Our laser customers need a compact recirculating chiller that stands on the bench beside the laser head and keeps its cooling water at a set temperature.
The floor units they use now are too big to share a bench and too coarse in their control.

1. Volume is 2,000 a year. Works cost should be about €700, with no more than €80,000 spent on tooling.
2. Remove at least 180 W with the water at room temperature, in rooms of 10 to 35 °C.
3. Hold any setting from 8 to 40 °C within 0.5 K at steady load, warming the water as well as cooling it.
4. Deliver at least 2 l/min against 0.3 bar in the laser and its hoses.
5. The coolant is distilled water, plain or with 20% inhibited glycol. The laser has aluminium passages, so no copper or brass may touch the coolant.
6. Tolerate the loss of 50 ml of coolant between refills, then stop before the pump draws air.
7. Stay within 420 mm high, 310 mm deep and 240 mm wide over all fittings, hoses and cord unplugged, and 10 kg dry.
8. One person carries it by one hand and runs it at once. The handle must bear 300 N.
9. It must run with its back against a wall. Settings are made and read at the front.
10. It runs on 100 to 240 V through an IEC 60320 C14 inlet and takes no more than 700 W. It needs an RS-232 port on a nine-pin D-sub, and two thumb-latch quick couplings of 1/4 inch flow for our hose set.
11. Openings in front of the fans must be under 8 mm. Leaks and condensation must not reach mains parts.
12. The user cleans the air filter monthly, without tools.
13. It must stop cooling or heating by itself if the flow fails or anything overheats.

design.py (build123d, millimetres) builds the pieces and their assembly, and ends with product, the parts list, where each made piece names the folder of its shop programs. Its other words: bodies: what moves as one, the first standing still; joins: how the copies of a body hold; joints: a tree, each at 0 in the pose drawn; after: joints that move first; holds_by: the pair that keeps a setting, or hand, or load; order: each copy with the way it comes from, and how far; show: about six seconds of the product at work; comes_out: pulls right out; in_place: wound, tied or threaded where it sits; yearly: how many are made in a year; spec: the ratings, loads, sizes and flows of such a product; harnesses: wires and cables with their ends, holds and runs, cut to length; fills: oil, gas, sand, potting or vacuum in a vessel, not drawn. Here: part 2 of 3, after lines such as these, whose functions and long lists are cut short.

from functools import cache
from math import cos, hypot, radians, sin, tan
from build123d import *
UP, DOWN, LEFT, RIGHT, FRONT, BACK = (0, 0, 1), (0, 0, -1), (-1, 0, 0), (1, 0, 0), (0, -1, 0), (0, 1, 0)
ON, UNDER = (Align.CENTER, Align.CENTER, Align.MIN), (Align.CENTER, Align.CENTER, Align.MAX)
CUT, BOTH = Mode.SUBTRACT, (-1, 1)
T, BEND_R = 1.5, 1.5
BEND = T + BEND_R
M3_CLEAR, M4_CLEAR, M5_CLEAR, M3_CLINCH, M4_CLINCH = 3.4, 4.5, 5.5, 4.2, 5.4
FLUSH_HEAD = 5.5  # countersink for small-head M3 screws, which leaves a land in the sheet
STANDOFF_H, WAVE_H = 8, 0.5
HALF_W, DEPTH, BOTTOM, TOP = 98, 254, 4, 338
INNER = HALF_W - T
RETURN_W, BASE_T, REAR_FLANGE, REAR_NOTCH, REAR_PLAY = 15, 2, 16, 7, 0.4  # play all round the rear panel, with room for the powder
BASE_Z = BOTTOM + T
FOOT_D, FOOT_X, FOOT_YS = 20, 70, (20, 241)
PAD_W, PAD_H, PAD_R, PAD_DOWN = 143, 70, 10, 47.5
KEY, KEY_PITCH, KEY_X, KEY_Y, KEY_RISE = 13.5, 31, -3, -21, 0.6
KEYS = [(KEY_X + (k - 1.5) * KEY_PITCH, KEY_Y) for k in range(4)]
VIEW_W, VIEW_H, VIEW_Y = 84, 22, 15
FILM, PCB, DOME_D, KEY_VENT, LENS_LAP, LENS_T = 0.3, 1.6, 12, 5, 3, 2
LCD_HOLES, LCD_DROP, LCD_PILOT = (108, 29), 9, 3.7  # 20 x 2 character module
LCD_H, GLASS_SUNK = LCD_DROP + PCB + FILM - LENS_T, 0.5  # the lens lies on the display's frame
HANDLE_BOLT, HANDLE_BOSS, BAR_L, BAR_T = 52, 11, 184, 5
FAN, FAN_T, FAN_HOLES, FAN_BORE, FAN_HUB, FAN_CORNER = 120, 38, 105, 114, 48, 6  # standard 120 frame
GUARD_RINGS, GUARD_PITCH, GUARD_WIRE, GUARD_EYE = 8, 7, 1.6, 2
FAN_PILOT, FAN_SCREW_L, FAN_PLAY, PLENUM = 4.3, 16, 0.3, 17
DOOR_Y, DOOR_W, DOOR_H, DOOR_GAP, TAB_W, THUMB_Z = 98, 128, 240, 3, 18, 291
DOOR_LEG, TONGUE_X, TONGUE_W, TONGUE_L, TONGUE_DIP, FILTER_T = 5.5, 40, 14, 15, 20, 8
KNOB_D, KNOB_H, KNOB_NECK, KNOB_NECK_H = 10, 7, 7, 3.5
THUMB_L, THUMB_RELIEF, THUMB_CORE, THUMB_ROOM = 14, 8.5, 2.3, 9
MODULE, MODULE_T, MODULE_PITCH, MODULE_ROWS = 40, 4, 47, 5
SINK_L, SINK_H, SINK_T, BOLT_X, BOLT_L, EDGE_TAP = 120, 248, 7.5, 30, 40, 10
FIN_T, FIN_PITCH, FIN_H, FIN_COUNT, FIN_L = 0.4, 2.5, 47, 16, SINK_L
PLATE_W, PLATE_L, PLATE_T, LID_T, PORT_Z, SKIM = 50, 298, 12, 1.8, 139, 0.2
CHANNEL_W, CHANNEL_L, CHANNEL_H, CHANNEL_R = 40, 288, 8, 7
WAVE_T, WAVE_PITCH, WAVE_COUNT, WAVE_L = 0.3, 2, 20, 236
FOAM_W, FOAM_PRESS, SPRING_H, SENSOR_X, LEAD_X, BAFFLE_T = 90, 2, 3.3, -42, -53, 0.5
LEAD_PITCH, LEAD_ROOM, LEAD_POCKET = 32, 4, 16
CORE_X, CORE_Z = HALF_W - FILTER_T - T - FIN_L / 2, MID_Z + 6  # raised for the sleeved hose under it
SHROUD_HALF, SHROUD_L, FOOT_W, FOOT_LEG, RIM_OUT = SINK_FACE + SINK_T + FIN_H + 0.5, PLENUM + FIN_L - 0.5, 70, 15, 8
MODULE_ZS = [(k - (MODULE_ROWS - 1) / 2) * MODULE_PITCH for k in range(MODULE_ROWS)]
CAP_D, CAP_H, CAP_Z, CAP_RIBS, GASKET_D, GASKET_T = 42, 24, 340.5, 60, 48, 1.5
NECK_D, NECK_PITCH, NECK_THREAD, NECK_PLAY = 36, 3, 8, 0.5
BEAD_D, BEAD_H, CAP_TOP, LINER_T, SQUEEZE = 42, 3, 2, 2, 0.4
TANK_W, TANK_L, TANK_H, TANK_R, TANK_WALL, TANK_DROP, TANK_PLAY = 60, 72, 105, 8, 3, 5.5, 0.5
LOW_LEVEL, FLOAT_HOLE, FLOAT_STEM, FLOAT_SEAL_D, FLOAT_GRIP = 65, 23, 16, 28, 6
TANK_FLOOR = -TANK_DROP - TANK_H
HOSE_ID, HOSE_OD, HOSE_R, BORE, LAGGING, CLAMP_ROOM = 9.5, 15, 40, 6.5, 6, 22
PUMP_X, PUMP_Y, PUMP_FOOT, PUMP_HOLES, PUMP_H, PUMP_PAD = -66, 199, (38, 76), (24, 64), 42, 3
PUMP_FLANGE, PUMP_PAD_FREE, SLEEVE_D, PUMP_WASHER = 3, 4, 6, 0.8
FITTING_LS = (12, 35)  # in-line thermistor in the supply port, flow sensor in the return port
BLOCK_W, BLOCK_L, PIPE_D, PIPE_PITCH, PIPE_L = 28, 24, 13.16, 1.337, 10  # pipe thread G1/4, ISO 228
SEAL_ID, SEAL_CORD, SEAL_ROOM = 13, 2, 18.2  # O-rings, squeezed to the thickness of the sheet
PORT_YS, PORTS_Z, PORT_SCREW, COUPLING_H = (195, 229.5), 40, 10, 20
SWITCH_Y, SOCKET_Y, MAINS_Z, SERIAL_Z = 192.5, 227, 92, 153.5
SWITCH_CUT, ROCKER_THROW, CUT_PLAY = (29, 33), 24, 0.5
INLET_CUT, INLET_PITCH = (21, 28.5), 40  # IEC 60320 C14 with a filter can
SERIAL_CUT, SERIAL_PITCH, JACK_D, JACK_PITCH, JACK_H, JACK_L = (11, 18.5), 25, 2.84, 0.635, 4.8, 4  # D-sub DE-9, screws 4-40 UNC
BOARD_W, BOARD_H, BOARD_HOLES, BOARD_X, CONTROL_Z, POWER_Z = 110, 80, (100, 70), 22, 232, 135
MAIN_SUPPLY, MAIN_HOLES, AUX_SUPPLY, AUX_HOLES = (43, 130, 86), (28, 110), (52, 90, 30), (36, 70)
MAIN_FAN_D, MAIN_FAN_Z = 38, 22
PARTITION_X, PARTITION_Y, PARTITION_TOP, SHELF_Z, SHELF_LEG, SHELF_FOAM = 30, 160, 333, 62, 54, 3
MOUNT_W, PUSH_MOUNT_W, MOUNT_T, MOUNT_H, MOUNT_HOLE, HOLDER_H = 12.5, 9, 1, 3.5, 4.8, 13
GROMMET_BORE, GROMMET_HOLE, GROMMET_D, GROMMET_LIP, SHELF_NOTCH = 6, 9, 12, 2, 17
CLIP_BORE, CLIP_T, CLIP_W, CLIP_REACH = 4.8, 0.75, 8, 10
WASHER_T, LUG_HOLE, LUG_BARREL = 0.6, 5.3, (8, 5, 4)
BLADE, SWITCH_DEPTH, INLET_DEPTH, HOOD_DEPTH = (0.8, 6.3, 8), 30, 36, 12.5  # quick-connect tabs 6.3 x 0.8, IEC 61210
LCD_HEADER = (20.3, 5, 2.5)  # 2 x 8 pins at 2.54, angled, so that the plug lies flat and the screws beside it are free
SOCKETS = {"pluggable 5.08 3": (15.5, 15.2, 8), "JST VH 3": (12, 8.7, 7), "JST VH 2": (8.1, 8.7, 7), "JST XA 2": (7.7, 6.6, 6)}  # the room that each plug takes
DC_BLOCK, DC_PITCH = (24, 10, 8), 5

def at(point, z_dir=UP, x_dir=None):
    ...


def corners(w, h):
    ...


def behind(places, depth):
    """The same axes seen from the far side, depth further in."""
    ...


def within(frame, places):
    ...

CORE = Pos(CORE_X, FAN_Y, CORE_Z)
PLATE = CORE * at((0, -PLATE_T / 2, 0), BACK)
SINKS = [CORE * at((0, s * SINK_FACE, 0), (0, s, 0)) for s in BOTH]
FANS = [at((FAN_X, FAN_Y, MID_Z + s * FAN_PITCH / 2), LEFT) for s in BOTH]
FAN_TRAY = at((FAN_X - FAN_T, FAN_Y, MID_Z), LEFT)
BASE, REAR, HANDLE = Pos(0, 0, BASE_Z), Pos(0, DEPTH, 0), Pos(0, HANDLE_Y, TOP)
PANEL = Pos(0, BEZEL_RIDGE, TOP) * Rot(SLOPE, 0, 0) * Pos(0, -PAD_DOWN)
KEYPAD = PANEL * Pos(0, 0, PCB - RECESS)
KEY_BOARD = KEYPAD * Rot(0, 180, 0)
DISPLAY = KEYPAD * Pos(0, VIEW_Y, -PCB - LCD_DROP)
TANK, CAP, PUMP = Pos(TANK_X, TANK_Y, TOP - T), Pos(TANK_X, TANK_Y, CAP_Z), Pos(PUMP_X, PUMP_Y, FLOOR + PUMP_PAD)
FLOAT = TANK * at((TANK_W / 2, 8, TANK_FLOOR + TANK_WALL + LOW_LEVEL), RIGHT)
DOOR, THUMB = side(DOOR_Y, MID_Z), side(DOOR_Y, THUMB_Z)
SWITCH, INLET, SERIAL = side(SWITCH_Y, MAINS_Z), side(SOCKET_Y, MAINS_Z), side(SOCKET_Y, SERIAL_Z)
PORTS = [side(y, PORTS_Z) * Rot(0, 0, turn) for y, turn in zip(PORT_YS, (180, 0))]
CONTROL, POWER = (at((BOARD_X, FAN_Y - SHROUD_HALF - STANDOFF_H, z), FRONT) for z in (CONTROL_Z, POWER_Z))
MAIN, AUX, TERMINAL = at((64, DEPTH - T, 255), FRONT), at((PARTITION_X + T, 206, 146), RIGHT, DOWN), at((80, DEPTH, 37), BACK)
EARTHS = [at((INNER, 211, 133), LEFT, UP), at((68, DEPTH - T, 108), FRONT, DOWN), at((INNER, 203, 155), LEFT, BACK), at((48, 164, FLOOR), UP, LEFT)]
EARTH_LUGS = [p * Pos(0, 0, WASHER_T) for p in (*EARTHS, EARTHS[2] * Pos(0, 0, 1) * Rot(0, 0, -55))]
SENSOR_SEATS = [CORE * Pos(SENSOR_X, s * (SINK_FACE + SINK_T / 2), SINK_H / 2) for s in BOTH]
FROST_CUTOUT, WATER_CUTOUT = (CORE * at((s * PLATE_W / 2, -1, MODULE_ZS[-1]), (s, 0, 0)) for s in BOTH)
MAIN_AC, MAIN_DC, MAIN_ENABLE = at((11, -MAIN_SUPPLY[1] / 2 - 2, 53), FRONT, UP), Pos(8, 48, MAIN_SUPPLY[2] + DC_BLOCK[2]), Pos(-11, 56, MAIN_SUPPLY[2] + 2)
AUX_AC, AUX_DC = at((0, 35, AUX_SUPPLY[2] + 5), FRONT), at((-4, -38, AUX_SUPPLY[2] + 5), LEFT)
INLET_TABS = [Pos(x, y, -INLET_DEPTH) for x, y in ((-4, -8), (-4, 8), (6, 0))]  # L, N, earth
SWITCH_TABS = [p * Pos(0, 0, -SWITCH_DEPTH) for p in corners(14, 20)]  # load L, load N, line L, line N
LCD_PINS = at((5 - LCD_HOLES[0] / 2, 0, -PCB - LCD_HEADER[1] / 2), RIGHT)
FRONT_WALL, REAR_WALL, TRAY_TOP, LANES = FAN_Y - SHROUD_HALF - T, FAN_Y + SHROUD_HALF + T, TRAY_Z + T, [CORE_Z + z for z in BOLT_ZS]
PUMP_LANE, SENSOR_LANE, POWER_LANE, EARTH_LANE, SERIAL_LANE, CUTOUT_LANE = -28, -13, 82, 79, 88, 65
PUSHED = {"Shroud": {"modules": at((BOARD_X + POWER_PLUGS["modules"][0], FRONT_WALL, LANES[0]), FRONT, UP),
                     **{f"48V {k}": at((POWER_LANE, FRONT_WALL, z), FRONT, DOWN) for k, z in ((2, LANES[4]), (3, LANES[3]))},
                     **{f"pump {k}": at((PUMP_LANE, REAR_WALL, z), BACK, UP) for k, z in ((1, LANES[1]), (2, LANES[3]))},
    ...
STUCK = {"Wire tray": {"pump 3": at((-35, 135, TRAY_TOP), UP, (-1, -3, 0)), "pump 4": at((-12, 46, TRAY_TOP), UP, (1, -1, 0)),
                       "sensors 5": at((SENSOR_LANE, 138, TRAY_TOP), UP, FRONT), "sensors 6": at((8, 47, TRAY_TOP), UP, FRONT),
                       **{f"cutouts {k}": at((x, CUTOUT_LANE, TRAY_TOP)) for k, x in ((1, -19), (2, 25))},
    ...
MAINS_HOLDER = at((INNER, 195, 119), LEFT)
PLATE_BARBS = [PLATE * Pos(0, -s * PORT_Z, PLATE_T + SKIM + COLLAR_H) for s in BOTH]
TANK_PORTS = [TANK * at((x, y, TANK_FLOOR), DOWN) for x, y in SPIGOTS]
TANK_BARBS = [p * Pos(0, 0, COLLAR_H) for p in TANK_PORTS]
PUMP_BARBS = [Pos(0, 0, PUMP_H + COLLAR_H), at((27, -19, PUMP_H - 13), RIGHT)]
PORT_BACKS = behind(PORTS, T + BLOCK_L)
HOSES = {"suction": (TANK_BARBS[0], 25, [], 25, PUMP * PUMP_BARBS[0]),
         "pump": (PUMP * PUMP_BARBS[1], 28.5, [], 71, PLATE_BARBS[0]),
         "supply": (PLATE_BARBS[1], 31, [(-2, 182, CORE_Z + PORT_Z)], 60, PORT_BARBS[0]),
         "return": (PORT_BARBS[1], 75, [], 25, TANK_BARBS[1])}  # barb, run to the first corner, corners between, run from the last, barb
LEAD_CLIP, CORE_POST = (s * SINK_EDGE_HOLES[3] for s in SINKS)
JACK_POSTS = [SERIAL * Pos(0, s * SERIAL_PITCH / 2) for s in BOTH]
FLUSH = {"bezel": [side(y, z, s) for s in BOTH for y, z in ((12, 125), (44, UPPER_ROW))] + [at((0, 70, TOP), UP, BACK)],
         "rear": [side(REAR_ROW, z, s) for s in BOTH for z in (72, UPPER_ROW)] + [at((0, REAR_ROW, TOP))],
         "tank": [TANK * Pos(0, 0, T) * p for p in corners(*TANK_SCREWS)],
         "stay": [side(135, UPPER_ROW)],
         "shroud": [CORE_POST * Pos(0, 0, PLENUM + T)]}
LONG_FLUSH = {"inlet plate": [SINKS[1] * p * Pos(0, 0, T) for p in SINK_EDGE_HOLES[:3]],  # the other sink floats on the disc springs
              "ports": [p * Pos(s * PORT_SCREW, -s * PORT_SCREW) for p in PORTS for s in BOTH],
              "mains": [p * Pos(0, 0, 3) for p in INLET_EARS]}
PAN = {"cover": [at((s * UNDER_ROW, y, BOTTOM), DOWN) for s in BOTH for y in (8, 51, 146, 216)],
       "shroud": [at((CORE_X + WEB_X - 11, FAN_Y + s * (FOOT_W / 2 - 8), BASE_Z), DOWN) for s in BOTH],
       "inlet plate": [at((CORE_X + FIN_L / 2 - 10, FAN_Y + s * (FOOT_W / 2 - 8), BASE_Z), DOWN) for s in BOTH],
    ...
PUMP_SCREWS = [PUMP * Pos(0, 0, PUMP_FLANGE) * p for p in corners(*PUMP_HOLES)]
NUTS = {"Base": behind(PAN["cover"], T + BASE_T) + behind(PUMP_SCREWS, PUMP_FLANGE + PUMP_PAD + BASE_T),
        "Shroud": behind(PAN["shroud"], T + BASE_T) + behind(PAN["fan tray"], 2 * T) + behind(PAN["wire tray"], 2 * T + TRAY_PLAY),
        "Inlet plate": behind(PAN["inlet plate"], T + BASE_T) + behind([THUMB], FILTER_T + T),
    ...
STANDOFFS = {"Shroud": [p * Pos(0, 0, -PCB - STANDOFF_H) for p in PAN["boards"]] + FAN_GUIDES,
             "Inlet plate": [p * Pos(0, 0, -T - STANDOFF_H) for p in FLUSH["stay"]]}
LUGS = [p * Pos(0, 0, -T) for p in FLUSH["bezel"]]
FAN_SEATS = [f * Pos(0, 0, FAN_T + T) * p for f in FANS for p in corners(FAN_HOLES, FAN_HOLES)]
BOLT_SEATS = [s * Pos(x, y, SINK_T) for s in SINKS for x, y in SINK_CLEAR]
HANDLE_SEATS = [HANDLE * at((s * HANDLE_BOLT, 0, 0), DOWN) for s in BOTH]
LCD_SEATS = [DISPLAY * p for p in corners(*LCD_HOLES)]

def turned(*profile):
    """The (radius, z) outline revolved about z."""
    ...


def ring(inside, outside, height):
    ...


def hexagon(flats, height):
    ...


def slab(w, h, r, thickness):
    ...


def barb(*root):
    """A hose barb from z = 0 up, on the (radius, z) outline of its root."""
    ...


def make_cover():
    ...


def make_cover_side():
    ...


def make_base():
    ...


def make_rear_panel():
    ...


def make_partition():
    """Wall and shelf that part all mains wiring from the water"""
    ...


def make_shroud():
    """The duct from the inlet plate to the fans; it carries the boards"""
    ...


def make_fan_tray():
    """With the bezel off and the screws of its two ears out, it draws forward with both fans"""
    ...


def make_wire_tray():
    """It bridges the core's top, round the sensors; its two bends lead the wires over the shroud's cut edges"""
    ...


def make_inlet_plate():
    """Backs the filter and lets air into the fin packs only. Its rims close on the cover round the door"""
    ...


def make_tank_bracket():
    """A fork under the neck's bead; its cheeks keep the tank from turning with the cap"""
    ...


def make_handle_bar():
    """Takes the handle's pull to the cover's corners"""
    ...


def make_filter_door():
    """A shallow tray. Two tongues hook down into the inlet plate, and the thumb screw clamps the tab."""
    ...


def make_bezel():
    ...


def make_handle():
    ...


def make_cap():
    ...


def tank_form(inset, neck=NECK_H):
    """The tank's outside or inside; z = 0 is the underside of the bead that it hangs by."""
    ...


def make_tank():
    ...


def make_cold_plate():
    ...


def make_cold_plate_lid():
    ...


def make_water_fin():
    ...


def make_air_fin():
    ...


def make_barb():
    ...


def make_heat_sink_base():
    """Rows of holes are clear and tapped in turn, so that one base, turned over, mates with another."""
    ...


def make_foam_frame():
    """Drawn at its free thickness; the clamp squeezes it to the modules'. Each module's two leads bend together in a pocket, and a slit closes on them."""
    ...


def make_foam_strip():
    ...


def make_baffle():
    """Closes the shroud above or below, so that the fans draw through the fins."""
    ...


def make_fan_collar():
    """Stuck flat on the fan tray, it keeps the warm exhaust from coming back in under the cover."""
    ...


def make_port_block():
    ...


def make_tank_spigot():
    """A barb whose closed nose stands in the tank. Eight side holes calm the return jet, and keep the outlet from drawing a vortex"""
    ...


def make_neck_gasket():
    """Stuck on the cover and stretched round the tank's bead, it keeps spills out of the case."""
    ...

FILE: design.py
def make_shelf_seal():
    """Stuck on the partition's shelf, it runs on to the sheet round it. Its slot slides in round the base's earth lead"""
    plate, rim, back, rail = CORE_X + FIN_L / 2, DOOR_Y + DOOR_W / 2 + RIM_OUT + BEND, DEPTH - T, INNER - REAR_PLAY - T
    with BuildPart() as part:
        with BuildSketch(Plane.XY.offset(SHELF_Z + T)):
            Polygon((PARTITION_X + BEND, REAR_WALL), (plate, REAR_WALL), (plate, rim - BEND_R), (plate + BEND_R, rim), (INNER + SQUEEZE, rim),
                    (INNER + SQUEEZE, DEPTH - REAR_FLANGE), (rail, DEPTH - REAR_FLANGE), (rail, back - BEND_R), (rail - BEND_R, back), (PARTITION_X, back),
                    (PARTITION_X + T, back - BEND_R), (PARTITION_X + T, back - 5), (PARTITION_X + BEND, back - 5), align=None)
            with Locations((EARTH_LANE, REAR_WALL)):
                Rectangle(LEAD_ROOM, 14, mode=CUT)
        extrude(amount=SHELF_FOAM)
    return part.part


def make_lead_pad():
    """Stuck on the shroud behind the earth lead, it fills the mouth of the shelf seal's slot."""
    return slab(LEAD_ROOM, 12, 0.5, SHELF_FOAM)


def make_thumb_screw():
    """M3, with a knurled head. Once screwed through the door's tab, it stays captive there by its long neck."""
    r, core, edge = KNOB_D / 2, THUMB_CORE / 2, 0.4
    return turned((0, -THUMB_L), (1.5 - edge, -THUMB_L), (1.5, edge - THUMB_L), (1.5, -THUMB_RELIEF), (core, -THUMB_RELIEF), (core, 0),
                  (KNOB_NECK / 2, 0), (KNOB_NECK / 2, KNOB_NECK_H), (r - edge, KNOB_NECK_H), (r, KNOB_NECK_H + edge), (r, KNOB_H), (0, KNOB_H))


def make_air_filter():
    return slab(DOOR_W - 2 * T + 0.4, DOOR_H - 2 * T - 1, 2, FILTER_T)


def make_cap_liner():
    with BuildPart() as part:
        Cylinder(NECK_D / 2 + 0.3, LINER_T, align=ON)
    return part.part


def make_pump_pad():
    with BuildPart() as part:
        add(slab(*PUMP_FOOT, 5, PUMP_PAD_FREE))
        with Locations(*corners(*PUMP_HOLES)):
            Hole(SLEEVE_D / 2)
    return part.part


def key_pillow(drop):
    """An embossed key with walls at 45 degrees, or its underside."""
    with BuildPart() as part:
        with BuildSketch(Plane.XY.offset(FILM - drop)):
            RectangleRounded(KEY, KEY, 2)
        extrude(amount=KEY_RISE, taper=45)
    return part.part


def make_keypad_overlay():
    with BuildPart() as part:
        add(slab(PAD_W, PAD_H, PAD_R, FILM))
        add(Pos(0, VIEW_Y) * slab(VIEW_W, VIEW_H, 2, FILM), mode=CUT)
        with Locations(*KEYS):
            add(key_pillow(0))
            add(key_pillow(FILM), mode=CUT)
    return part.part


def make_lens(play=0, thickness=LENS_T):
    return slab(VIEW_W + 2 * (LENS_LAP + play), VIEW_H + 2 * (LENS_LAP + play), 2, thickness)


def make_keypad_spacer():
    with BuildPart() as part:
        add(slab(PAD_W, PAD_H, PAD_R, FILM))
        add(Pos(0, VIEW_Y) * make_lens(0.25, FILM), mode=CUT)
        with Locations(*KEYS):
            Hole(DOME_D / 2 + 0.2)
    return part.part


def make_key_board():
    """Its parts face the display, its dome pads the overlay"""
    with BuildPart() as part:
        add(slab(PAD_W, PAD_H, PAD_R, PCB))
        with Locations((0, VIEW_Y)):
            add(make_lens(0.25, PCB), mode=CUT)
            with Locations(*corners(*LCD_HOLES)):
                Hole(LCD_PILOT / 2)
    return part.part


def make_control_board():
    with BuildPart() as part:
        add(slab(BOARD_W, BOARD_H, 2, PCB))
        with Locations(*corners(*BOARD_HOLES)):
            Hole(1.6)
    return part.part


def make_power_board():  # the same outline
    return make_control_board()


# ---- Bought units

def make_fan_frame():
    with BuildPart() as part:
        add(slab(FAN, FAN, FAN_CORNER, FAN_T))
        Hole(FAN_BORE / 2)
        with Locations(*corners(FAN_HOLES, FAN_HOLES)):
            Hole(FAN_PILOT / 2)
        with BuildSketch(Plane.XY.offset(FAN_T)):
            Circle(FAN_HUB / 2)
            with PolarLocations(40, 4, 45):
                Rectangle(40, 5)
        extrude(amount=-4)
        with Locations((0, 0, FAN_T)):
            Cylinder(6, FAN_T - 8, align=UNDER)
    return part.part


def make_fan_rotor():
    with BuildPart() as blade:
        for r, chord, pitch in ((FAN_HUB / 2 - 3, 28, 55), (FAN_BORE / 2, 46, 32)):
            with BuildSketch(Plane.YZ.offset(r)), Locations((0, 18)):
                Rectangle(chord, 1.5, rotation=pitch)
        loft(ruled=True)
        Cylinder(FAN_BORE / 2 - 1.5, FAN_T, align=ON, mode=Mode.INTERSECT, rotation=(0, 0, 180))
    with BuildPart() as part:
        add(turned((0, 3), (FAN_HUB / 2, 3), (FAN_HUB / 2, FAN_T - 5), (6.05, FAN_T - 5), (6.05, 7.9), (0, 7.9)))
        with PolarLocations(0, 7, 26):
            add(blade.part)
    return part.part


def make_fan_guard():
    eye, high = hypot(FAN_HOLES, FAN_HOLES) / 2, 2.9
    with BuildPart() as leg:
        with BuildLine(Plane.XZ) as path:
            FilletPolyline((1.2, high), (eye - 14, high), (eye - 9, 1), (eye - 3.6, 1), radius=3)
        with BuildSketch(Plane(at(path.line @ 0, RIGHT, DOWN))):
            Circle(0.9)
        sweep()
    with BuildPart() as part:
        with Locations(*corners(FAN_HOLES, FAN_HOLES)):
            add(ring(5.2, 9, GUARD_EYE))
        with Locations((0, 0, high)):
            Cylinder(2, 2)
        with PolarLocations(0, 4, 45):
            add(leg.part)
        with BuildSketch(Plane.XZ), Locations(*[((k + 1) * GUARD_PITCH, high + 1.3) for k in range(GUARD_RINGS)]):
            Circle(GUARD_WIRE / 2)
        revolve(axis=Axis.Z)
    return part.part


def make_peltier_module():
    with BuildPart() as part:
        Box(MODULE, MODULE, MODULE_T, align=UNDER)
    return part.part


def make_pump():
    with BuildPart() as part:
        add(slab(*PUMP_FOOT, 5, PUMP_FLANGE))
        with Locations(*corners(*PUMP_HOLES)):
            Hole(SLEEVE_D / 2 + 0.25)
        add(turned((0, 0), (23, 0), (23, PUMP_H - 26), (28, PUMP_H - 26), (28, PUMP_H), (0, PUMP_H)))
        for place, reach in zip(PUMP_BARBS, (14, 25)):
            with Locations(place):
                add(barb((HOSE_OD / 2, -reach), (HOSE_OD / 2, 0)))
                Hole(BORE / 2, reach)
        with Locations((0, 0, PUMP_BARBS[1].position.Z)):
            Cylinder(23, 9, mode=CUT)
    return part.part


def make_hose(name, inside=HOSE_ID, outside=HOSE_OD, short=0):
    start, first, between, last, end = HOSES[name]
    ahead = lambda place, run: (place * Pos(0, 0, run)).position
    with BuildPart() as part:
        with BuildLine():
            FilletPolyline(ahead(start, short), ahead(start, first), *between, ahead(end, last), ahead(end, short), radius=HOSE_R)
        with BuildSketch(Plane(start).offset(short)):
            Circle(outside / 2)
            Circle(inside / 2, mode=CUT)
        sweep()
    return part.part


def make_lagging(name):
    """Foam sleeve on a hose, from clamp to clamp."""
    return make_hose(name, HOSE_OD, HOSE_OD + 2 * LAGGING, 11)


def make_tank_wrap():
    """Foam tape round the tank and the bracket's cheeks."""
    with BuildPart() as part:
        with Locations((0, 0, TANK_FLOOR - LAGGING)):
            Box(TANK_W + 2 * LAGGING, TANK_L + 2 * LAGGING, TANK_H - TANK_R + LAGGING, align=ON)
        fillet(part.edges() - part.edges().group_by(Axis.Z)[-1], TANK_R + LAGGING)
        add([tank_form(0), make_tank_bracket()], mode=CUT)
        for places, d in ((TANK_PORTS, CLAMP_ROOM), ([FLOAT], FLOAT_SEAL_D)):
            with Locations(*within(TANK, places)):
                Hole(d / 2, LAGGING)
    return part.part


def make_plate_wrap():
    """Foam tape round an end of the cold plate."""
    root = SINK_H / 2 + BAFFLE_T
    with BuildPart() as part:
        add(Pos(0, 0, root) * slab(FOAM_W - 2 * PLATE_T, PLATE_T + 2 * LAGGING, LAGGING, PLATE_L / 2 + LAGGING - 1 - root))
        Box(PLATE_W, PLATE_T, PLATE_L, mode=CUT)
        with Locations(at((0, PLATE_T / 2, PORT_Z), BACK)):
            Cylinder(CLAMP_ROOM / 2, LAGGING, align=ON, mode=CUT)
    return part.part


def make_hose_clamp():
    with BuildPart() as part:
        add(ring(HOSE_OD - 1, HOSE_OD + 0.4, 7))
        with Locations((HOSE_OD / 2 + 1.5, 0)):
            Box(3, 4, 7, align=ON)
    return part.part


def make_port_fitting(length):
    """An in-line sensor from G1/4 to a barb; z = 0 is the face that seats on the port block."""
    with BuildPart() as part:
        add(hexagon(21, length))
        Hole(SEAL_ROOM / 2, T)
        Hole(BORE / 2)
        add(Pos(0, 0, length) * barb((PIPE_D / 2, -length - PIPE_L), (PIPE_D / 2, 0)))
    return part.part


def make_coupling():
    """Thumb-latch quick coupling body, 1/4 inch flow. Its poppet is left out"""
    with BuildPart() as part:
        add(hexagon(20, 7), rotation=(0, 0, 30))
        add(turned((0, -T - PIPE_L), (PIPE_D / 2, -T - PIPE_L), (PIPE_D / 2, 0), (9, 0), (9, COUPLING_H), (0, COUPLING_H)))
        Hole(BORE / 2)
        with Locations((0, 0, COUPLING_H)):
            Hole(5.5, 13)
    return part.part


def make_coupling_latch():
    with BuildPart() as part:
        with BuildSketch():
            Circle(9.5)
            with Locations((6.5, 0)):
                Rectangle(13, 12)
            Rectangle(30, 16, mode=Mode.INTERSECT)
            with Locations((1, 0)):
                SlotOverall(13, 11.5, mode=CUT)
        extrude(amount=0.8)
        add(at((12.2, 0, -4.7), RIGHT) * slab(14, 11, 3, 0.8))
    return part.part


def make_float_switch():
    """It goes in from outside, and its nut swells the seal in the hole; z = 0 is the tank's outside."""
    stem, head = FLOAT_STEM / 2, FLOAT_HOLE / 2 - 0.5
    with BuildPart() as part:
        add(turned((0, -50), (8.5, -50), (8.5, -20), (4, -20), (4, -9), (head, -9), (head, -FLOAT_GRIP), (stem, -FLOAT_GRIP), (stem, 13), (0, 13)))
        add(hexagon(10, 19))
    return part.part


def make_float_seal():
    stem, hole = FLOAT_STEM / 2, FLOAT_HOLE / 2 + SQUEEZE
    return turned((stem, -FLOAT_GRIP), (hole, -FLOAT_GRIP), (hole, 0), (FLOAT_SEAL_D / 2, 0), (FLOAT_SEAL_D / 2, LINER_T), (stem, LINER_T))


def make_switch():
    w, h = (size - CUT_PLAY for size in SWITCH_CUT)
    with BuildPart() as part:
        add(slab(35, 39, 1, 3))
        add(slab(w, h, 1, -SWITCH_DEPTH))
        for s in BOTH:
            with BuildSketch(Plane.YZ.offset(s * 7.5)):  # guards beside the rocker
                Polygon((-13, 3), (13, 3), (9, 11), (-9, 11), align=None)
            extrude(amount=1, both=True)
            with BuildSketch(Plane.YZ):  # catches behind the panel
                Polygon((s * (h / 2 - 1), -T), (s * (h / 2 + 0.9), -T), (s * (h / 2 - 1), -14), align=None)
            extrude(amount=4, both=True)
        with Locations((0, 0, 3)):
            Box(12, 27, 9, align=UNDER, mode=CUT)
        with Locations(*SWITCH_TABS):
            Box(*BLADE, align=UNDER)
    return part.part


def make_rocker():
    with BuildPart() as part:
        with BuildSketch(Plane.YZ):
            Polygon((-11, -3), (11, -3), (12, 6), (0, 4.5), (-12, 6), align=None)
        extrude(amount=5.9, both=True)
    return part.part


def make_mains_inlet():
    w, h = (size - CUT_PLAY for size in INLET_CUT)
    with BuildPart() as part:
        with BuildSketch() as ears:
            Polygon((-11.5, -18), (0, -26), (11.5, -18), (11.5, 18), (0, 26), (-11.5, 18), align=None)
            fillet(ears.vertices(), 4)
        extrude(amount=3)
        add(slab(22, 30, 3, 5))
        add(slab(w, h, 2, -INLET_DEPTH))
        with BuildSketch(Plane.XY.offset(5)):
            Polygon((-8, -12), (3, -12), (8, -7), (8, 7), (3, 12), (-8, 12), align=None)
        extrude(amount=-17, mode=CUT)
        with Locations((-2, -7), (2, 0), (-2, 7)), Locations((0, 0, -12)):
            Box(4, 2, 14, align=ON)
        with Locations(*INLET_TABS):
            Box(*BLADE, align=UNDER)
        with Locations(*within(INLET, LONG_FLUSH["mains"])):
            CounterSinkHole(M3_CLEAR / 2, FLUSH_HEAD / 2, 3, 90)
    return part.part


def make_serial_socket():
    with BuildPart() as part:
        with Locations((0, 0, -T)):
            add(slab(12.5, 31, 1, -3))
            add(slab(10, 18, 2, -HOOD_DEPTH))  # moulded over the pins, which lie in the mains bay
            add(slab(8, 16.5, 2, 6.2))
        with Locations(*within(SERIAL, JACK_POSTS)):
            Hole(1.5)
    return part.part


def make_dust_cap():
    """The washers of the jack screws hold its ends down."""
    with BuildPart() as part:
        add(slab(12, 20, 3.5, JACK_H + 1.5))
        fillet(part.edges().group_by(Axis.Z)[-1], 1)
        add(slab(7.9, 16.4, 2, JACK_H), mode=CUT)
        with Locations(*within(SERIAL, JACK_POSTS)), Locations((0, 0, JACK_H)):
            Cylinder(3.6, 2, align=ON, mode=CUT)
    return part.part


def make_post(flats, height, stud, d, depth):
    """A hexagon with an M3 stud below and a tapped hole above."""
    with BuildPart() as part:
        add(hexagon(flats, height))
        Cylinder(1.5, stud, align=UNDER)
        with Locations((0, 0, height)):
            Hole(d / 2, depth)
    return part.part


def make_supply(size, holes, sockets):
    with BuildPart() as part:
        Box(*size, align=ON)
        with Locations(*corners(*holes)):
            Hole(1.5, 6)
        for kind, place in sockets.items():
            w, h, depth = SOCKETS[kind]
            with Locations(place):
                Box(w + 2, h + 2, depth + 2, align=UNDER)
                Box(w, h, depth, align=UNDER, mode=CUT)
    return part.part


def make_main_supply():
    """Its own fan draws air in at the lower end and blows it out at the top. Each output pole has two screw terminals."""
    with BuildPart() as part:
        add(make_supply(MAIN_SUPPLY, MAIN_HOLES, {"pluggable 5.08 3": MAIN_AC, "JST XA 2": MAIN_ENABLE}))
        with Locations(at((0, -MAIN_SUPPLY[1] / 2, MAIN_FAN_Z), FRONT)):
            Hole(MAIN_FAN_D / 2, 2)
        with Locations(MAIN_DC):
            Box(*DC_BLOCK, align=UNDER)
            with GridLocations(DC_PITCH, 0, 4, 1):
                Hole(1.5, DC_BLOCK[2])
    return part.part


def make_auxiliary_supply():
    return make_supply(AUX_SUPPLY, AUX_HOLES, {"JST VH 3": AUX_AC, "JST VH 2": AUX_DC})


def make_display():
    with BuildPart() as part:
        Box(116, 37, PCB, align=UNDER)
        with Locations(*corners(*LCD_HOLES)):
            Hole(1.4)
        Box(96, 30, LCD_H, align=ON)
        with Locations((0, 0, LCD_H), (0, 0, LCD_H - GLASS_SUNK)):
            add(make_display_glass(), mode=CUT)
        with Locations(LCD_PINS):
            Box(*LCD_HEADER, align=UNDER)
            with GridLocations(2.54, 2.54, 8, 2):
                Box(0.64, 0.64, 6, align=ON)
    return part.part


def make_display_glass():
    return slab(VIEW_W - 5, VIEW_H - 5, 0.5, -3)


def make_dome():
    high = FILM + KEY_RISE
    return turned((0, high - 0.1), (2, high - 0.1), (DOME_D / 2 - 0.5, 0), (DOME_D / 2, 0), (DOME_D / 2, 0.1), (2, high), (0, high))


def make_display_spacer():
    return turned((1.25, 0), (2.5, 0), (2.5, LCD_DROP), (LCD_PILOT / 2 - 0.05, LCD_DROP), (LCD_PILOT / 2 - 0.05, LCD_DROP + 1.4), (1.25, LCD_DROP + 1.4))


def make_lug(hole, body):
    """A ring tongue with a barrel, sensor or thermostat toward -x."""
    with BuildPart() as part:
        Cylinder(hole, 1, align=ON)
        with Locations((-hole, 0)):
            Box(hole, 4, 1, align=ON)
        with Locations((-hole - 1 - body[0] / 2, 0)):
            Box(*body, align=ON)
        Hole(hole / 2)
    return part.part


def make_tie_mount(w=MOUNT_W):
    """A foot with a bridge for the tie; the wires lie on it along x."""
    with BuildPart() as part:
        add(slab(w, w, 1.5, MOUNT_T))
        Box(6, 4, MOUNT_H, align=ON)
        with Locations((0, 0, MOUNT_T)):
            Box(3.2, w, 1.5, align=ON, mode=CUT)
    return part.part


def make_push_mount():
    """Its split barb snaps through the sheet."""
    r = MOUNT_HOLE / 2 - 0.05
    with BuildPart() as part:
        add(make_tie_mount(PUSH_MOUNT_W))
        add(turned((0, 0), (r, 0), (r, -T - 0.2), (r + 0.45, -T - 0.2), (r - 0.9, -T - 3.5), (0, -T - 3.5)))
        Box(1.6, PUSH_MOUNT_W, T + 4, align=UNDER, mode=CUT)
    return part.part

def make_stud_mount():
    """It screws onto a weld stud."""
    with BuildPart() as part:
        add(slab(PUSH_MOUNT_W, PUSH_MOUNT_W, 1.5, HOLDER_H))
        add(Pos(0, 0, HOLDER_H - MOUNT_T) * make_tie_mount(PUSH_MOUNT_W))
        Cylinder(2.5, HOLDER_H - 2, align=ON, mode=CUT)
    return part.part


def make_lead_clip():
    r = CLIP_BORE / 2 + CLIP_T
    with BuildPart() as part:
        with BuildSketch(Plane.YZ):
            Polygon((-CLIP_W / 2, 0), (CLIP_REACH, 0), (CLIP_REACH, 2 * CLIP_T), (-CLIP_W / 2, 2 * CLIP_T), align=None)
            with Locations((CLIP_REACH, r)):
                Circle(r)
                Circle(CLIP_BORE / 2, mode=CUT)
        extrude(amount=CLIP_W / 2, both=True)
        Hole(M3_CLEAR / 2)
    return part.part


def make_grommet():
    bore, neck, r, top = GROMMET_BORE / 2, GROMMET_HOLE / 2, GROMMET_D / 2, BAFFLE_T + GROMMET_LIP
    return turned((bore, -GROMMET_LIP), (r, -GROMMET_LIP), (r, 0), (neck, 0), (neck, BAFFLE_T), (r, BAFFLE_T), (r, top), (bore, top))


def make_flush_screw(length):
    r = FLUSH_HEAD / 2
    with BuildPart() as part:
        add(turned((0, -length), (1.5, -length), (1.5, 1.5 - r), (2.5, 2.5 - r), (2.5, 0), (0, 0)))
        with PolarLocations(0, 2, 0, 180):
            Box(3, 0.7, 1, align=UNDER, mode=CUT)
    return part.part


def make_pan_screw(d, length):
    head, high = {2.5: (5, 2.1), JACK_D: (5.6, 2), 3: (5.6, 2.4), 4: (8, 3.1), 5: (9.5, 3.7)}[d]
    with BuildPart() as part:
        Cylinder(head / 2, high, align=ON)
        fillet(part.edges().sort_by(Axis.Z)[-1], high / 2)
        Cylinder(d / 2, length, align=UNDER)
        with Locations((0, 0, high)), PolarLocations(0, 2, 0, 180):
            Box(d, d / 4, high / 2, align=UNDER, mode=CUT)
    return part.part


def make_fan_screw():
    with BuildPart() as part:
        add(turned((0, -FAN_SCREW_L), (2.5, -FAN_SCREW_L), (2.5, 0), (4, 0), (4, 2.2), (0, 2.2)))
        fillet(part.edges().sort_by(Axis.Z)[-1], 1.8)
        with Locations((0, 0, 2.2)), PolarLocations(0, 2, 0, 180):
            Box(4, 1, 1.5, align=UNDER, mode=CUT)
    return part.part


def make_clamp_bolt():
    with BuildPart() as part:
        add(turned((0, -BOLT_L), (2, -BOLT_L), (2, 0), (3.5, 0), (3.5, 4), (0, 4)))
        add(Pos(0, 0, 4) * hexagon(3, -2.2), mode=CUT)
    return part.part


def make_nut(d, flats, height):
    with BuildPart() as part:
        add(hexagon(flats, height))
        Hole(d / 2)
    return part.part


if __name__ == "__main__":
    sink, air_fin, module, frame, strip, plate_barb = make_heat_sink_base(), make_air_fin(), make_peltier_module(), make_foam_frame(), make_foam_strip(), make_barb()
    fan, rotor, guard, clamp, dome = make_fan_frame(), make_fan_rotor(), make_fan_guard(), make_hose_clamp(), make_dome()
    block, spigot, coupling, latch = make_port_block(), make_tank_spigot(), make_coupling(), make_coupling_latch()
    flush, long_flush, pan, fan_screw, bolt = make_flush_screw(6), make_flush_screw(10), make_pan_screw(3, 6), make_fan_screw(), make_clamp_bolt()
    nut_m3, nut_m4 = (turned((d / 2, -0.9), (shank / 2, -0.9), (shank / 2, 0), (body / 2, 0), (body / 2, d / 2), (d / 2, d / 2))
                      for d, shank, body in ((3, M3_CLINCH, 6.3), (4, M4_CLINCH, 7.9)))
    tie_mount, push_mount = make_tie_mount(), make_push_mount()
    assembly = Compound(children=[
        BASE * make_base(),  # Base-1
        Location() * make_cover(),  # Cover-1
        Location() * make_cover_side(),  # Cover side-1
        Location() * make_bezel(),  # Bezel-1
        REAR * make_rear_panel(),  # Rear panel-1
        Location() * make_partition(),  # Partition-1
        Location() * make_shelf_seal(),  # Shelf seal-1
        at((EARTH_LANE, REAR_WALL, SHELF_Z + T + SHELF_FOAM / 2), BACK) * make_lead_pad(),  # Lead pad-1
        CORE * make_shroud(),  # Shroud-1
        CORE * make_inlet_plate(),  # Inlet plate-1
        HANDLE * make_handle(),  # Handle-1
        *[Pos(s * FOOT_X, y, BASE_Z) * turned((0, -BASE_Z), (0.42 * FOOT_D, -BASE_Z), (FOOT_D / 2, 0), (0, 0)) for s in BOTH for y in FOOT_YS],  # Foot
        DOOR * make_filter_door(),  # Filter door-1
        DOOR * Pos(0, 0, -FILTER_T) * make_air_filter(),  # Air filter-1
        THUMB * Pos(0, 0, T) * make_thumb_screw(),  # Thumb screw-1
        PLATE * make_cold_plate(),  # Cold plate-1
        PLATE * Pos(0, 0, PLATE_T - LID_T) * make_cold_plate_lid(),  # Cold plate lid-1
        PLATE * Pos((1 - WAVE_COUNT) * WAVE_PITCH / 2, -WAVE_L / 2, PLATE_T - LID_T - CHANNEL_H) * make_water_fin(),  # Water fin-1
        *[p * plate_barb for p in PLATE_BARBS],  # Barb
        *[CORE * Rot(0, turn, 0) * make_plate_wrap() for turn in (180, 0)],  # Plate wrap
        *[s * sink for s in SINKS],  # Heat sink base
        *[s * Pos(FIN_L / 2, z - (FIN_COUNT - 1) * FIN_PITCH / 2, SINK_T) * Rot(0, 0, 90) * air_fin for s in SINKS for z in MODULE_ZS],  # Air fin
        *[s * Pos(0, z) * module for s in SINKS for z in MODULE_ZS],  # Peltier module
        *[s * Pos(0, 0, -MODULE_T) * frame for s in SINKS],  # Foam frame
        *[PLATE * Pos(s * FOAM_W / 2, 0, PLATE_T / 2) * Rot(0, -s * 90, 0) * strip for s in BOTH],  # Foam strip
        *[CORE * at((0, 0, s * SINK_H / 2), (0, 0, s)) * make_baffle() for s in BOTH],  # Baffle
        *[p * ring(4.2, 8, SPRING_H) for p in BOLT_SEATS],  # Disc spring
        *[p * Pos(0, 0, SPRING_H) * bolt for p in BOLT_SEATS],  # Clamp bolt
        CORE_POST * make_post(5.5, PLENUM, 6, 3, 8),  # Core post-1
        FAN_TRAY * make_fan_tray(),  # Fan tray-1
        *[f * fan for f in FANS],  # Fan
        *[f * rotor for f in FANS],  # Fan rotor
        *[f * Pos(0, 0, FAN_T + T) * guard for f in FANS],  # Fan guard
        *[p * Pos(0, 0, GUARD_EYE) * fan_screw for p in FAN_SEATS],  # Fan screw
        FAN_TRAY * Pos(0, 0, T) * make_fan_collar(),  # Fan collar-1
        TANK * make_tank(),  # Tank-1
        TANK * make_tank_bracket(),  # Tank bracket-1
        TANK * make_tank_wrap(),  # Tank wrap-1
        TANK * Pos(0, 0, T) * make_neck_gasket(),  # Neck gasket-1
        CAP * make_cap(),  # Cap-1
        CAP * Pos(0, 0, CAP_H - CAP_TOP - LINER_T) * make_cap_liner(),  # Cap liner-1
        *[p * spigot for p in TANK_BARBS],  # Tank spigot
        FLOAT * make_float_switch(),  # Float switch-1
        FLOAT * make_float_seal(),  # Float seal-1
        FLOAT * Pos(0, 0, LINER_T - SQUEEZE) * make_nut(FLOAT_STEM, 24, 8),  # Float nut-1
        PUMP * make_pump(),  # Pump-1
        PUMP * Pos(0, 0, -PUMP_PAD) * make_pump_pad(),  # Pump pad-1
        *[p * ring(3.2, SLEEVE_D, -PUMP_FLANGE - PUMP_PAD) for p in PUMP_SCREWS],  # Pump sleeve
        *[p * ring(3.2, 9, PUMP_WASHER) for p in PUMP_SCREWS],  # Pump washer
        *[p * Pos(0, 0, PUMP_WASHER) * make_pan_screw(3, 12) for p in PUMP_SCREWS],  # Pump screw
        Location() * make_hose("suction"),  # Suction hose-1
        Location() * make_hose("pump"),  # Pump hose-1
        Location() * make_hose("supply"),  # Supply hose-1
        Location() * make_hose("return"),  # Return hose-1
        Location() * make_lagging("suction"),  # Suction lagging-1
        Location() * make_lagging("pump"),  # Pump lagging-1
        Location() * make_lagging("supply"),  # Supply lagging-1
        Location() * make_lagging("return"),  # Return lagging-1
        *[p * Pos(0, 0, 3) * clamp for hose in HOSES.values() for p in hose[::4]],  # Hose clamp
        *[p * Pos(0, 0, -T) * block for p in PORTS],  # Port block
        *[p * Pos(0, 0, z) * Torus((SEAL_ID + SEAL_CORD) / 2, SEAL_CORD / 2) for z in (-T / 2, -BLOCK_L - 1.5 * T) for p in PORTS],  # Port seal
        PORT_BACKS[0] * make_port_fitting(FITTING_LS[0]),  # Water thermistor-1
        PORT_BACKS[1] * make_port_fitting(FITTING_LS[1]),  # Flow sensor-1
        *[p * coupling for p in PORTS],  # Coupling
        *[p * Pos(0, 0, COUPLING_H) * latch for p in PORTS],  # Coupling latch
        SWITCH * make_switch(),  # Power switch-1
        SWITCH * Pos(0, 0, 2) * Rot(ROCKER_THROW / 2, 0, 0) * make_rocker(),  # Rocker-1
        INLET * make_mains_inlet(),  # Mains inlet-1
        SERIAL * make_serial_socket(),  # Serial socket-1
        SERIAL * make_dust_cap(),  # Dust cap-1
        *[p * make_post(4.75, JACK_H, 5, JACK_D, JACK_L + 0.2) for p in JACK_POSTS],  # Jack post
        *[p * Pos(0, 0, JACK_H) * ring(3.2, 7, 0.5) for p in JACK_POSTS],  # Jack washer
        *[p * Pos(0, 0, JACK_H + 0.5) * make_pan_screw(JACK_D, JACK_L) for p in JACK_POSTS],  # Jack screw
        MAIN * make_main_supply(),  # Main supply-1
        AUX * make_auxiliary_supply(),  # Auxiliary supply-1
        *[p * Cylinder(2.5, 10, align=ON) for p in EARTHS],  # Earth stud
        *[p * ring(LUG_HOLE, 10, WASHER_T) for p in EARTHS],  # Toothed washer
        *[p * make_lug(LUG_HOLE, LUG_BARREL) for p in EARTH_LUGS],  # Earth lug
        *[EARTH_LUGS[k] * Pos(0, 0, 1) * make_nut(5, 8, 4.7) for k in (0, 1, 4, 3)],  # Earth nut
        Location() * make_wire_tray(),  # Wire tray-1
        *[p * push_mount for places in PUSHED.values() for p in places.values()],  # Push mount
        *[p * tie_mount for places in STUCK.values() for p in places.values()],  # Tie mount
        MAINS_HOLDER * Cylinder(2.5, 10, align=ON),  # Mount stud-1
        MAINS_HOLDER * make_stud_mount(),  # Stud mount-1
        LEAD_CLIP * make_lead_clip(),  # Lead clip-1
        *[CORE * at((LEAD_X, 0, s * SINK_H / 2), (0, 0, s)) * make_grommet() for s in BOTH],  # Grommet
        TERMINAL * make_pan_screw(4, 6),  # Bonding screw-1
        *[p * nut_m4 for p in behind([TERMINAL], T)],  # Bonding nut
        CONTROL * make_control_board(),  # Control board-1
        POWER * make_power_board(),  # Power board-1
        SENSOR_SEATS[0] * make_lug(M3_CLEAR, (12, 8, 4)),  # Thermal cutout-1
        SENSOR_SEATS[1] * make_lug(M3_CLEAR, (8, 4, 4)),  # Sink thermistor-1
        FROST_CUTOUT * slab(7, 15, 1, 4),  # Frost cutout-1
        WATER_CUTOUT * slab(7, 15, 1, 4),  # Water cutout-1
        KEY_BOARD * make_key_board(),  # Key board-1
        KEYPAD * make_keypad_spacer(),  # Keypad spacer-1
        KEYPAD * Pos(0, 0, FILM) * make_keypad_overlay(),  # Keypad overlay-1
        KEYPAD * Pos(0, VIEW_Y, FILM - LENS_T) * make_lens(),  # Lens-1
        *[KEYPAD * Pos(*key) * dome for key in KEYS],  # Key dome
        DISPLAY * make_display(),  # Display-1
        DISPLAY * Pos(0, 0, LCD_H - GLASS_SUNK) * make_display_glass(),  # Display glass-1
        *[p * make_display_spacer() for p in LCD_SEATS],  # Display spacer
        *[p * make_pan_screw(2.5, 6) for p in behind(LCD_SEATS, PCB)],  # Display screw
        *[p * flush for p in sum(FLUSH.values(), [])],  # Flush screw
        *[p * long_flush for p in sum(LONG_FLUSH.values(), [])],  # Long flush screw
        *[p * pan for p in sum(PAN.values(), [])],  # Pan screw
        *[p * nut_m3 for p in sum(NUTS.values(), [])],  # Clinch nut
        *[p * ring(3, M3_CLINCH, STANDOFF_H) for p in sum(STANDOFFS.values(), [])],  # Standoff
        *[p * ring(3, 4, -3) for p in LUGS],  # Bezel insert
        *[p * ring(5, 6, -8) for p in HANDLE_SEATS],  # Handle insert
        HANDLE * Pos(0, 0, -T - BAR_T) * make_handle_bar(),  # Handle bar-1
        *[p * Pos(0, 0, T + BAR_T) * ring(5.3, 10, WAVE_H) for p in HANDLE_SEATS],  # Handle washer
        *[p * Pos(0, 0, T + BAR_T + WAVE_H) * make_pan_screw(5, 16) for p in HANDLE_SEATS],  # Handle screw
    ])


def copies(piece, count, first=1):
    return [f"{piece}-{first + k}" for k in range(count)]


def by_use(piece, groups):
    """The names of a fastener's copies, under the keys of its places."""
    names = iter(copies(piece, sum(map(len, groups.values()))))
    return {use: [next(names) for _ in places] for use, places in groups.items()}


def made(material, finish, *names, **more):
    return {name: {"folder": name.lower().replace(" ", "_"), "material": material, "finish": finish, **more} for name in names}


def bought(name, finish, material, grams, **more):
    return {"bought": name, "finish": finish, "material": material, "grams": grams, **more}


def thread(male, d, pitch, start, end, place=Location()):
    return {"male": male, "d": d, "pitch": pitch, "from": spot(place, 0, 0, start), "to": spot(place, 0, 0, end)}


def spot(place, *point):
    return [round(v, 3) for v in (place * Pos(*point)).position]


def put(names, way=UP, travel=60, **more):
    return {"put": [names] if isinstance(names, str) else names, "from": list(way), "travel": travel, **more}


def fit(names, places, travel=15):
    """Steps that bring each copy in along its own axis."""
    ways = {}
    for name, place in zip(names, places):
        ways.setdefault(tuple(round(v, 4) for v in Plane(place).z_dir), []).append(name)
    return [put(some, way, travel) for way, some in ways.items()]


def earthed(way, stud, *more_lugs):
    return [put(name, way, 15) for name in (f"Toothed washer-{stud}", *[f"Earth lug-{k}" for k in (stud, *more_lugs)], f"Earth nut-{stud}")]


def group(name, first, *steps):
    return {"group": name, "steps": [{"put": [first]}, *steps]}


def plumbed(name):
    """A hose takes its clamps, is bent in by hand, pushed on and crimped; the slit lagging is worked on along it."""
    k, title = list(HOSES).index(name), name.title()
    return [group(f"{name} hose", f"{title} hose-1", *fit(copies("Hose clamp", 2, 2 * k + 1), behind(HOSES[name][::4], 0))),
            {"put": [f"@{name} hose"], "in_place": "threaded"}, {"put": [f"{title} lagging-1"], "along": f"{title} hose-1"}]


FLUSH_SCREWS, LONG_SCREWS, PAN_SCREWS = by_use("Flush screw", FLUSH), by_use("Long flush screw", LONG_FLUSH), by_use("Pan screw", PAN)
CLINCH_NUTS, POSTS = by_use("Clinch nut", NUTS), by_use("Standoff", STANDOFFS)
PUSH_MOUNTS, TIE_MOUNTS = by_use("Push mount", PUSHED), by_use("Tie mount", STUCK)
HOSE_ENDS = {"Suction hose-1": ("Tank spigot-1", "Pump-1"), "Pump hose-1": ("Pump-1", "Barb-1"),
             "Supply hose-1": ("Barb-2", "Water thermistor-1"), "Return hose-1": ("Flow sensor-1", "Tank spigot-2")}
COVER_STUDS = ["Earth stud-1", "Earth stud-3", "Mount stud-1"]
FACING = tuple(Plane(PANEL).z_dir)
INWARD = tuple(-v for v in FACING)
DOOR_WAY = (cos(radians(TONGUE_DIP)), 0, sin(radians(TONGUE_DIP)))
THUMB_TURN, JACK_TURN, JACKS = 360 * THUMB_L / 0.5, 360 * 6, ("lower jack screw", "upper jack screw")
ALLOY, BLACK = "aluminium 5052-H32", "#262425 paint"
FAN_UNIT, SWITCH_UNIT = "fan 120 x 38, 12 V 10 W", "rocker switch with thermal circuit breaker, 2 poles, 250 V 8 A, snap-in"
COUPLING_UNIT, DISPLAY_UNIT = "valved quick coupling body, G1/4", "LCD display 20 x 2 with LED backlight, 5 V 0.3 W"


# ---- Wiring

MOUNTS = {name: (copy, place) for places, names in ((PUSHED, PUSH_MOUNTS), (STUCK, TIE_MOUNTS))
          for host in places for (name, place), copy in zip(places[host].items(), names[host])}
MOUNTS["mains"] = ("Stud mount-1", MAINS_HOLDER * Pos(0, 0, HOLDER_H - MOUNT_T))
BOARDS_IN, COVER_ON, REAR_ON = PAN_SCREWS["boards"][-1], TIE_MOUNTS["Cover side"][-1], PAN_SCREWS["rear"][-1]
DC_PAIR = at((75, 62, 297), FRONT)
# Pins 1 to 8 of the plug pair between rear panel and chassis: net, wire, amps. The 48 V go through two contacts a pole
DC_PINS = [*[("+48V", "AWG18 red", 5.2)] * 2, *[("GND", "AWG18 black", 5.2)] * 2, ("+12V", "AWG20 yellow", 4), ("GND", "AWG20 black", 4),
           ("LOOP_FEED", "AWG24 PTFE white", 0.02), ("LOOP3", "AWG24 PTFE violet", 0.02)]


def axes(place):
    return {"at": spot(place, 0, 0, 0), "out": tuple(Plane(place).z_dir), "row": tuple(Plane(place).x_dir)}


def end(copy, by, place, **more):
    return {"on": copy, "by": by, **axes(place), **more}


def header(board, ref, **more):
    return {"board": f"{board} board-1", "ref": ref, **more}


def blade(copy, frame, tab, out):
    """An insulated receptacle on a tab: straight, or a flag where the wire leaves up or down."""
    return end(copy, "spade 6.3" if out == LEFT else "flag 6.3", at(spot(frame * tab, 0, 0, -BLADE[2]), out, UP if out == LEFT else RIGHT))


def earth_lug(k, stud, **more):
    return end(f"Earth stud-{stud}", "ring M5", EARTH_LUGS[k - 1] * at((-LUG_HOLE - 1 - LUG_BARREL[0], 0, LUG_BARREL[2] / 2), LEFT), drawn=f"Earth lug-{k}", **more)


def ties(d, *names, **more):
    """Cable ties round a bundle of this diameter, on the named mounts."""
    return {name: {"tie": copy, "at": spot(place, 0, 0, MOUNT_H + d / 2), "along": tuple(Plane(place).x_dir), **more} for name in names for copy, place in [MOUNTS[name]]}


def fork(point, along):
    return {"at": point, "along": along}


def covered(cover, *via):
    return {"via": via, "cover": cover}


def dressed(*via, **more):
    return {"via": via, "dressed": True, **more}


def mains_wiring():
    """Inlet, breaker switch, supplies and earth, in 105 C wire. Wires that share a pole of the main supply's plug lie in one twin ferrule."""
    line, neutral, earth = (f"AWG16 600 V {colour}" for colour in ("brown", "blue", "green-yellow"))
    jumpers = [{"name": f"Inlet {net}", "after": "Earth nut-1",
                "ends": {"inlet": blade("Mains inlet-1", INLET, INLET_TABS[k], out), "switch": blade("Power switch-1", SWITCH, SWITCH_TABS[2 + k], out)},
                "runs": [["inlet", 39, (57, 211, MAINS_Z + out[2] * 23), "switch"]],
                "wires": [[net, "inlet.1", "switch.1", size, 7.5]]} for k, (net, size, out) in enumerate((("L", line, DOWN), ("N", neutral, UP)))]
    return [*jumpers,
            {"name": "Inlet earth", "after": "Earth lug-1",
             "ends": {"inlet": blade("Mains inlet-1", INLET, INLET_TABS[2], UP), "cover": earth_lug(1, 1)},
             "runs": [["inlet", 62, (60, 231, 110), (82, 216, 110), "cover"]],
             "wires": [["PE", "inlet.1", "cover.1", earth]]},
            {"name": "Base earth", "after": "Earth lug-4",
             "ends": {"base": earth_lug(4, 4), "cover": earth_lug(3, 3, after="Earth lug-3")},
             "holds": ties(3.1, "earth 1", "earth 2", after="@inlet plate"),
             "runs": [["base", 43, (72, 164, 17), "earth 1", 47, "earth 2", 82, (83, 167, 133), (88, 178, 152), "cover"]],
             "wires": [["PE", "cover.1", "base.1", earth]]},
            {"name": "Mains", "after": "Earth lug-5",
             "ends": {"L": blade("Power switch-1", SWITCH, SWITCH_TABS[0], LEFT), "N": blade("Power switch-1", SWITCH, SWITCH_TABS[1], LEFT),
                      "cover": earth_lug(5, 3), "rear": earth_lug(2, 2),
                      "main": end("Main supply-1", "pluggable 5.08 3", MAIN * MAIN_AC), "aux": end("Auxiliary supply-1", "JST VH 3", AUX * AUX_AC)},
             "holds": ties(7, "mains"),
             "runs": [["L", 85, (40, 179, 86), (48, 171, 98), (70, 174, 113), "mains"], ["N", 74, (39, 180, 105), (52, 172, 109), (70, 176, 114), "mains"],
                      ["cover", 45, (86, 183, 131), "mains"],
                      covered("sleeve", "mains", 130, (78, 225, 119), (78, 244, 138), (77, 223, 157), "main"),  # the loop lets the rear panel out by 100
                      covered("sleeve", "main", 90, (67, 193, 155), (66, 203, 136), (66, 222, 143), "aux"),
                      ["main", 115, (67, 188, 152), (65, 203, 128), (66, 230, 131), "rear"]],
             "wires": [["L switched", "L.1", "main.1", line, 7.5], ["N switched", "N.1", "main.2", neutral, 7.5], ["PE", "cover.1", "main.3", earth],
                       ["L switched", "main.1", "aux.1", "AWG18 600 V brown", 1.2], ["N switched", "main.2", "aux.3", "AWG18 600 V blue", 1.2],
                       ["PE", "main.3", "rear.1", "AWG18 600 V green-yellow"]]}]


def supply_lead():
    """Wired to both supplies on the bench. Its plug passes over the core as the rear panel goes in, and is mated from the front."""
    pins = ("48V.1", "48V.2", "48V.3", "48V.4", "12V.1", "12V.2", "enable.1", "enable.2")
    return {"name": "Supply lead", "after": "Bonding screw-1",
            "ends": {"48V": end("Main supply-1", "ferrule", MAIN * MAIN_DC, pitch=DC_PITCH), "enable": end("Main supply-1", "JST XA 2", MAIN * MAIN_ENABLE),
                     "12V": end("Auxiliary supply-1", "JST VH 2", AUX * AUX_DC),
                     "dc": {"by": "Mini-Fit 2x4", **axes(DC_PAIR * Rot(180, 0, 0)), "mates": "Core loom.dc", "after": REAR_ON}},
            "holds": {**ties(3.8, "auxiliary 1", "auxiliary 2"), "fork": fork((71, 128, 302), FRONT)},
            "runs": [covered("sleeve", "12V", 65, (60, 168, 178), (44, 168, 183), "auxiliary 1", 70, "auxiliary 2", 78, (42, 162, 293), (58, 146, 299), "fork"),
                     ["48V", 26, "fork"], ["enable", 45, "fork"], covered("braid", "fork", 62, (74, 100, 306), "dc")],
            "wires": [[net, pin, f"dc.{k}", *wire] for k, (pin, (net, *wire)) in enumerate(zip(pins, DC_PINS), 1)]}
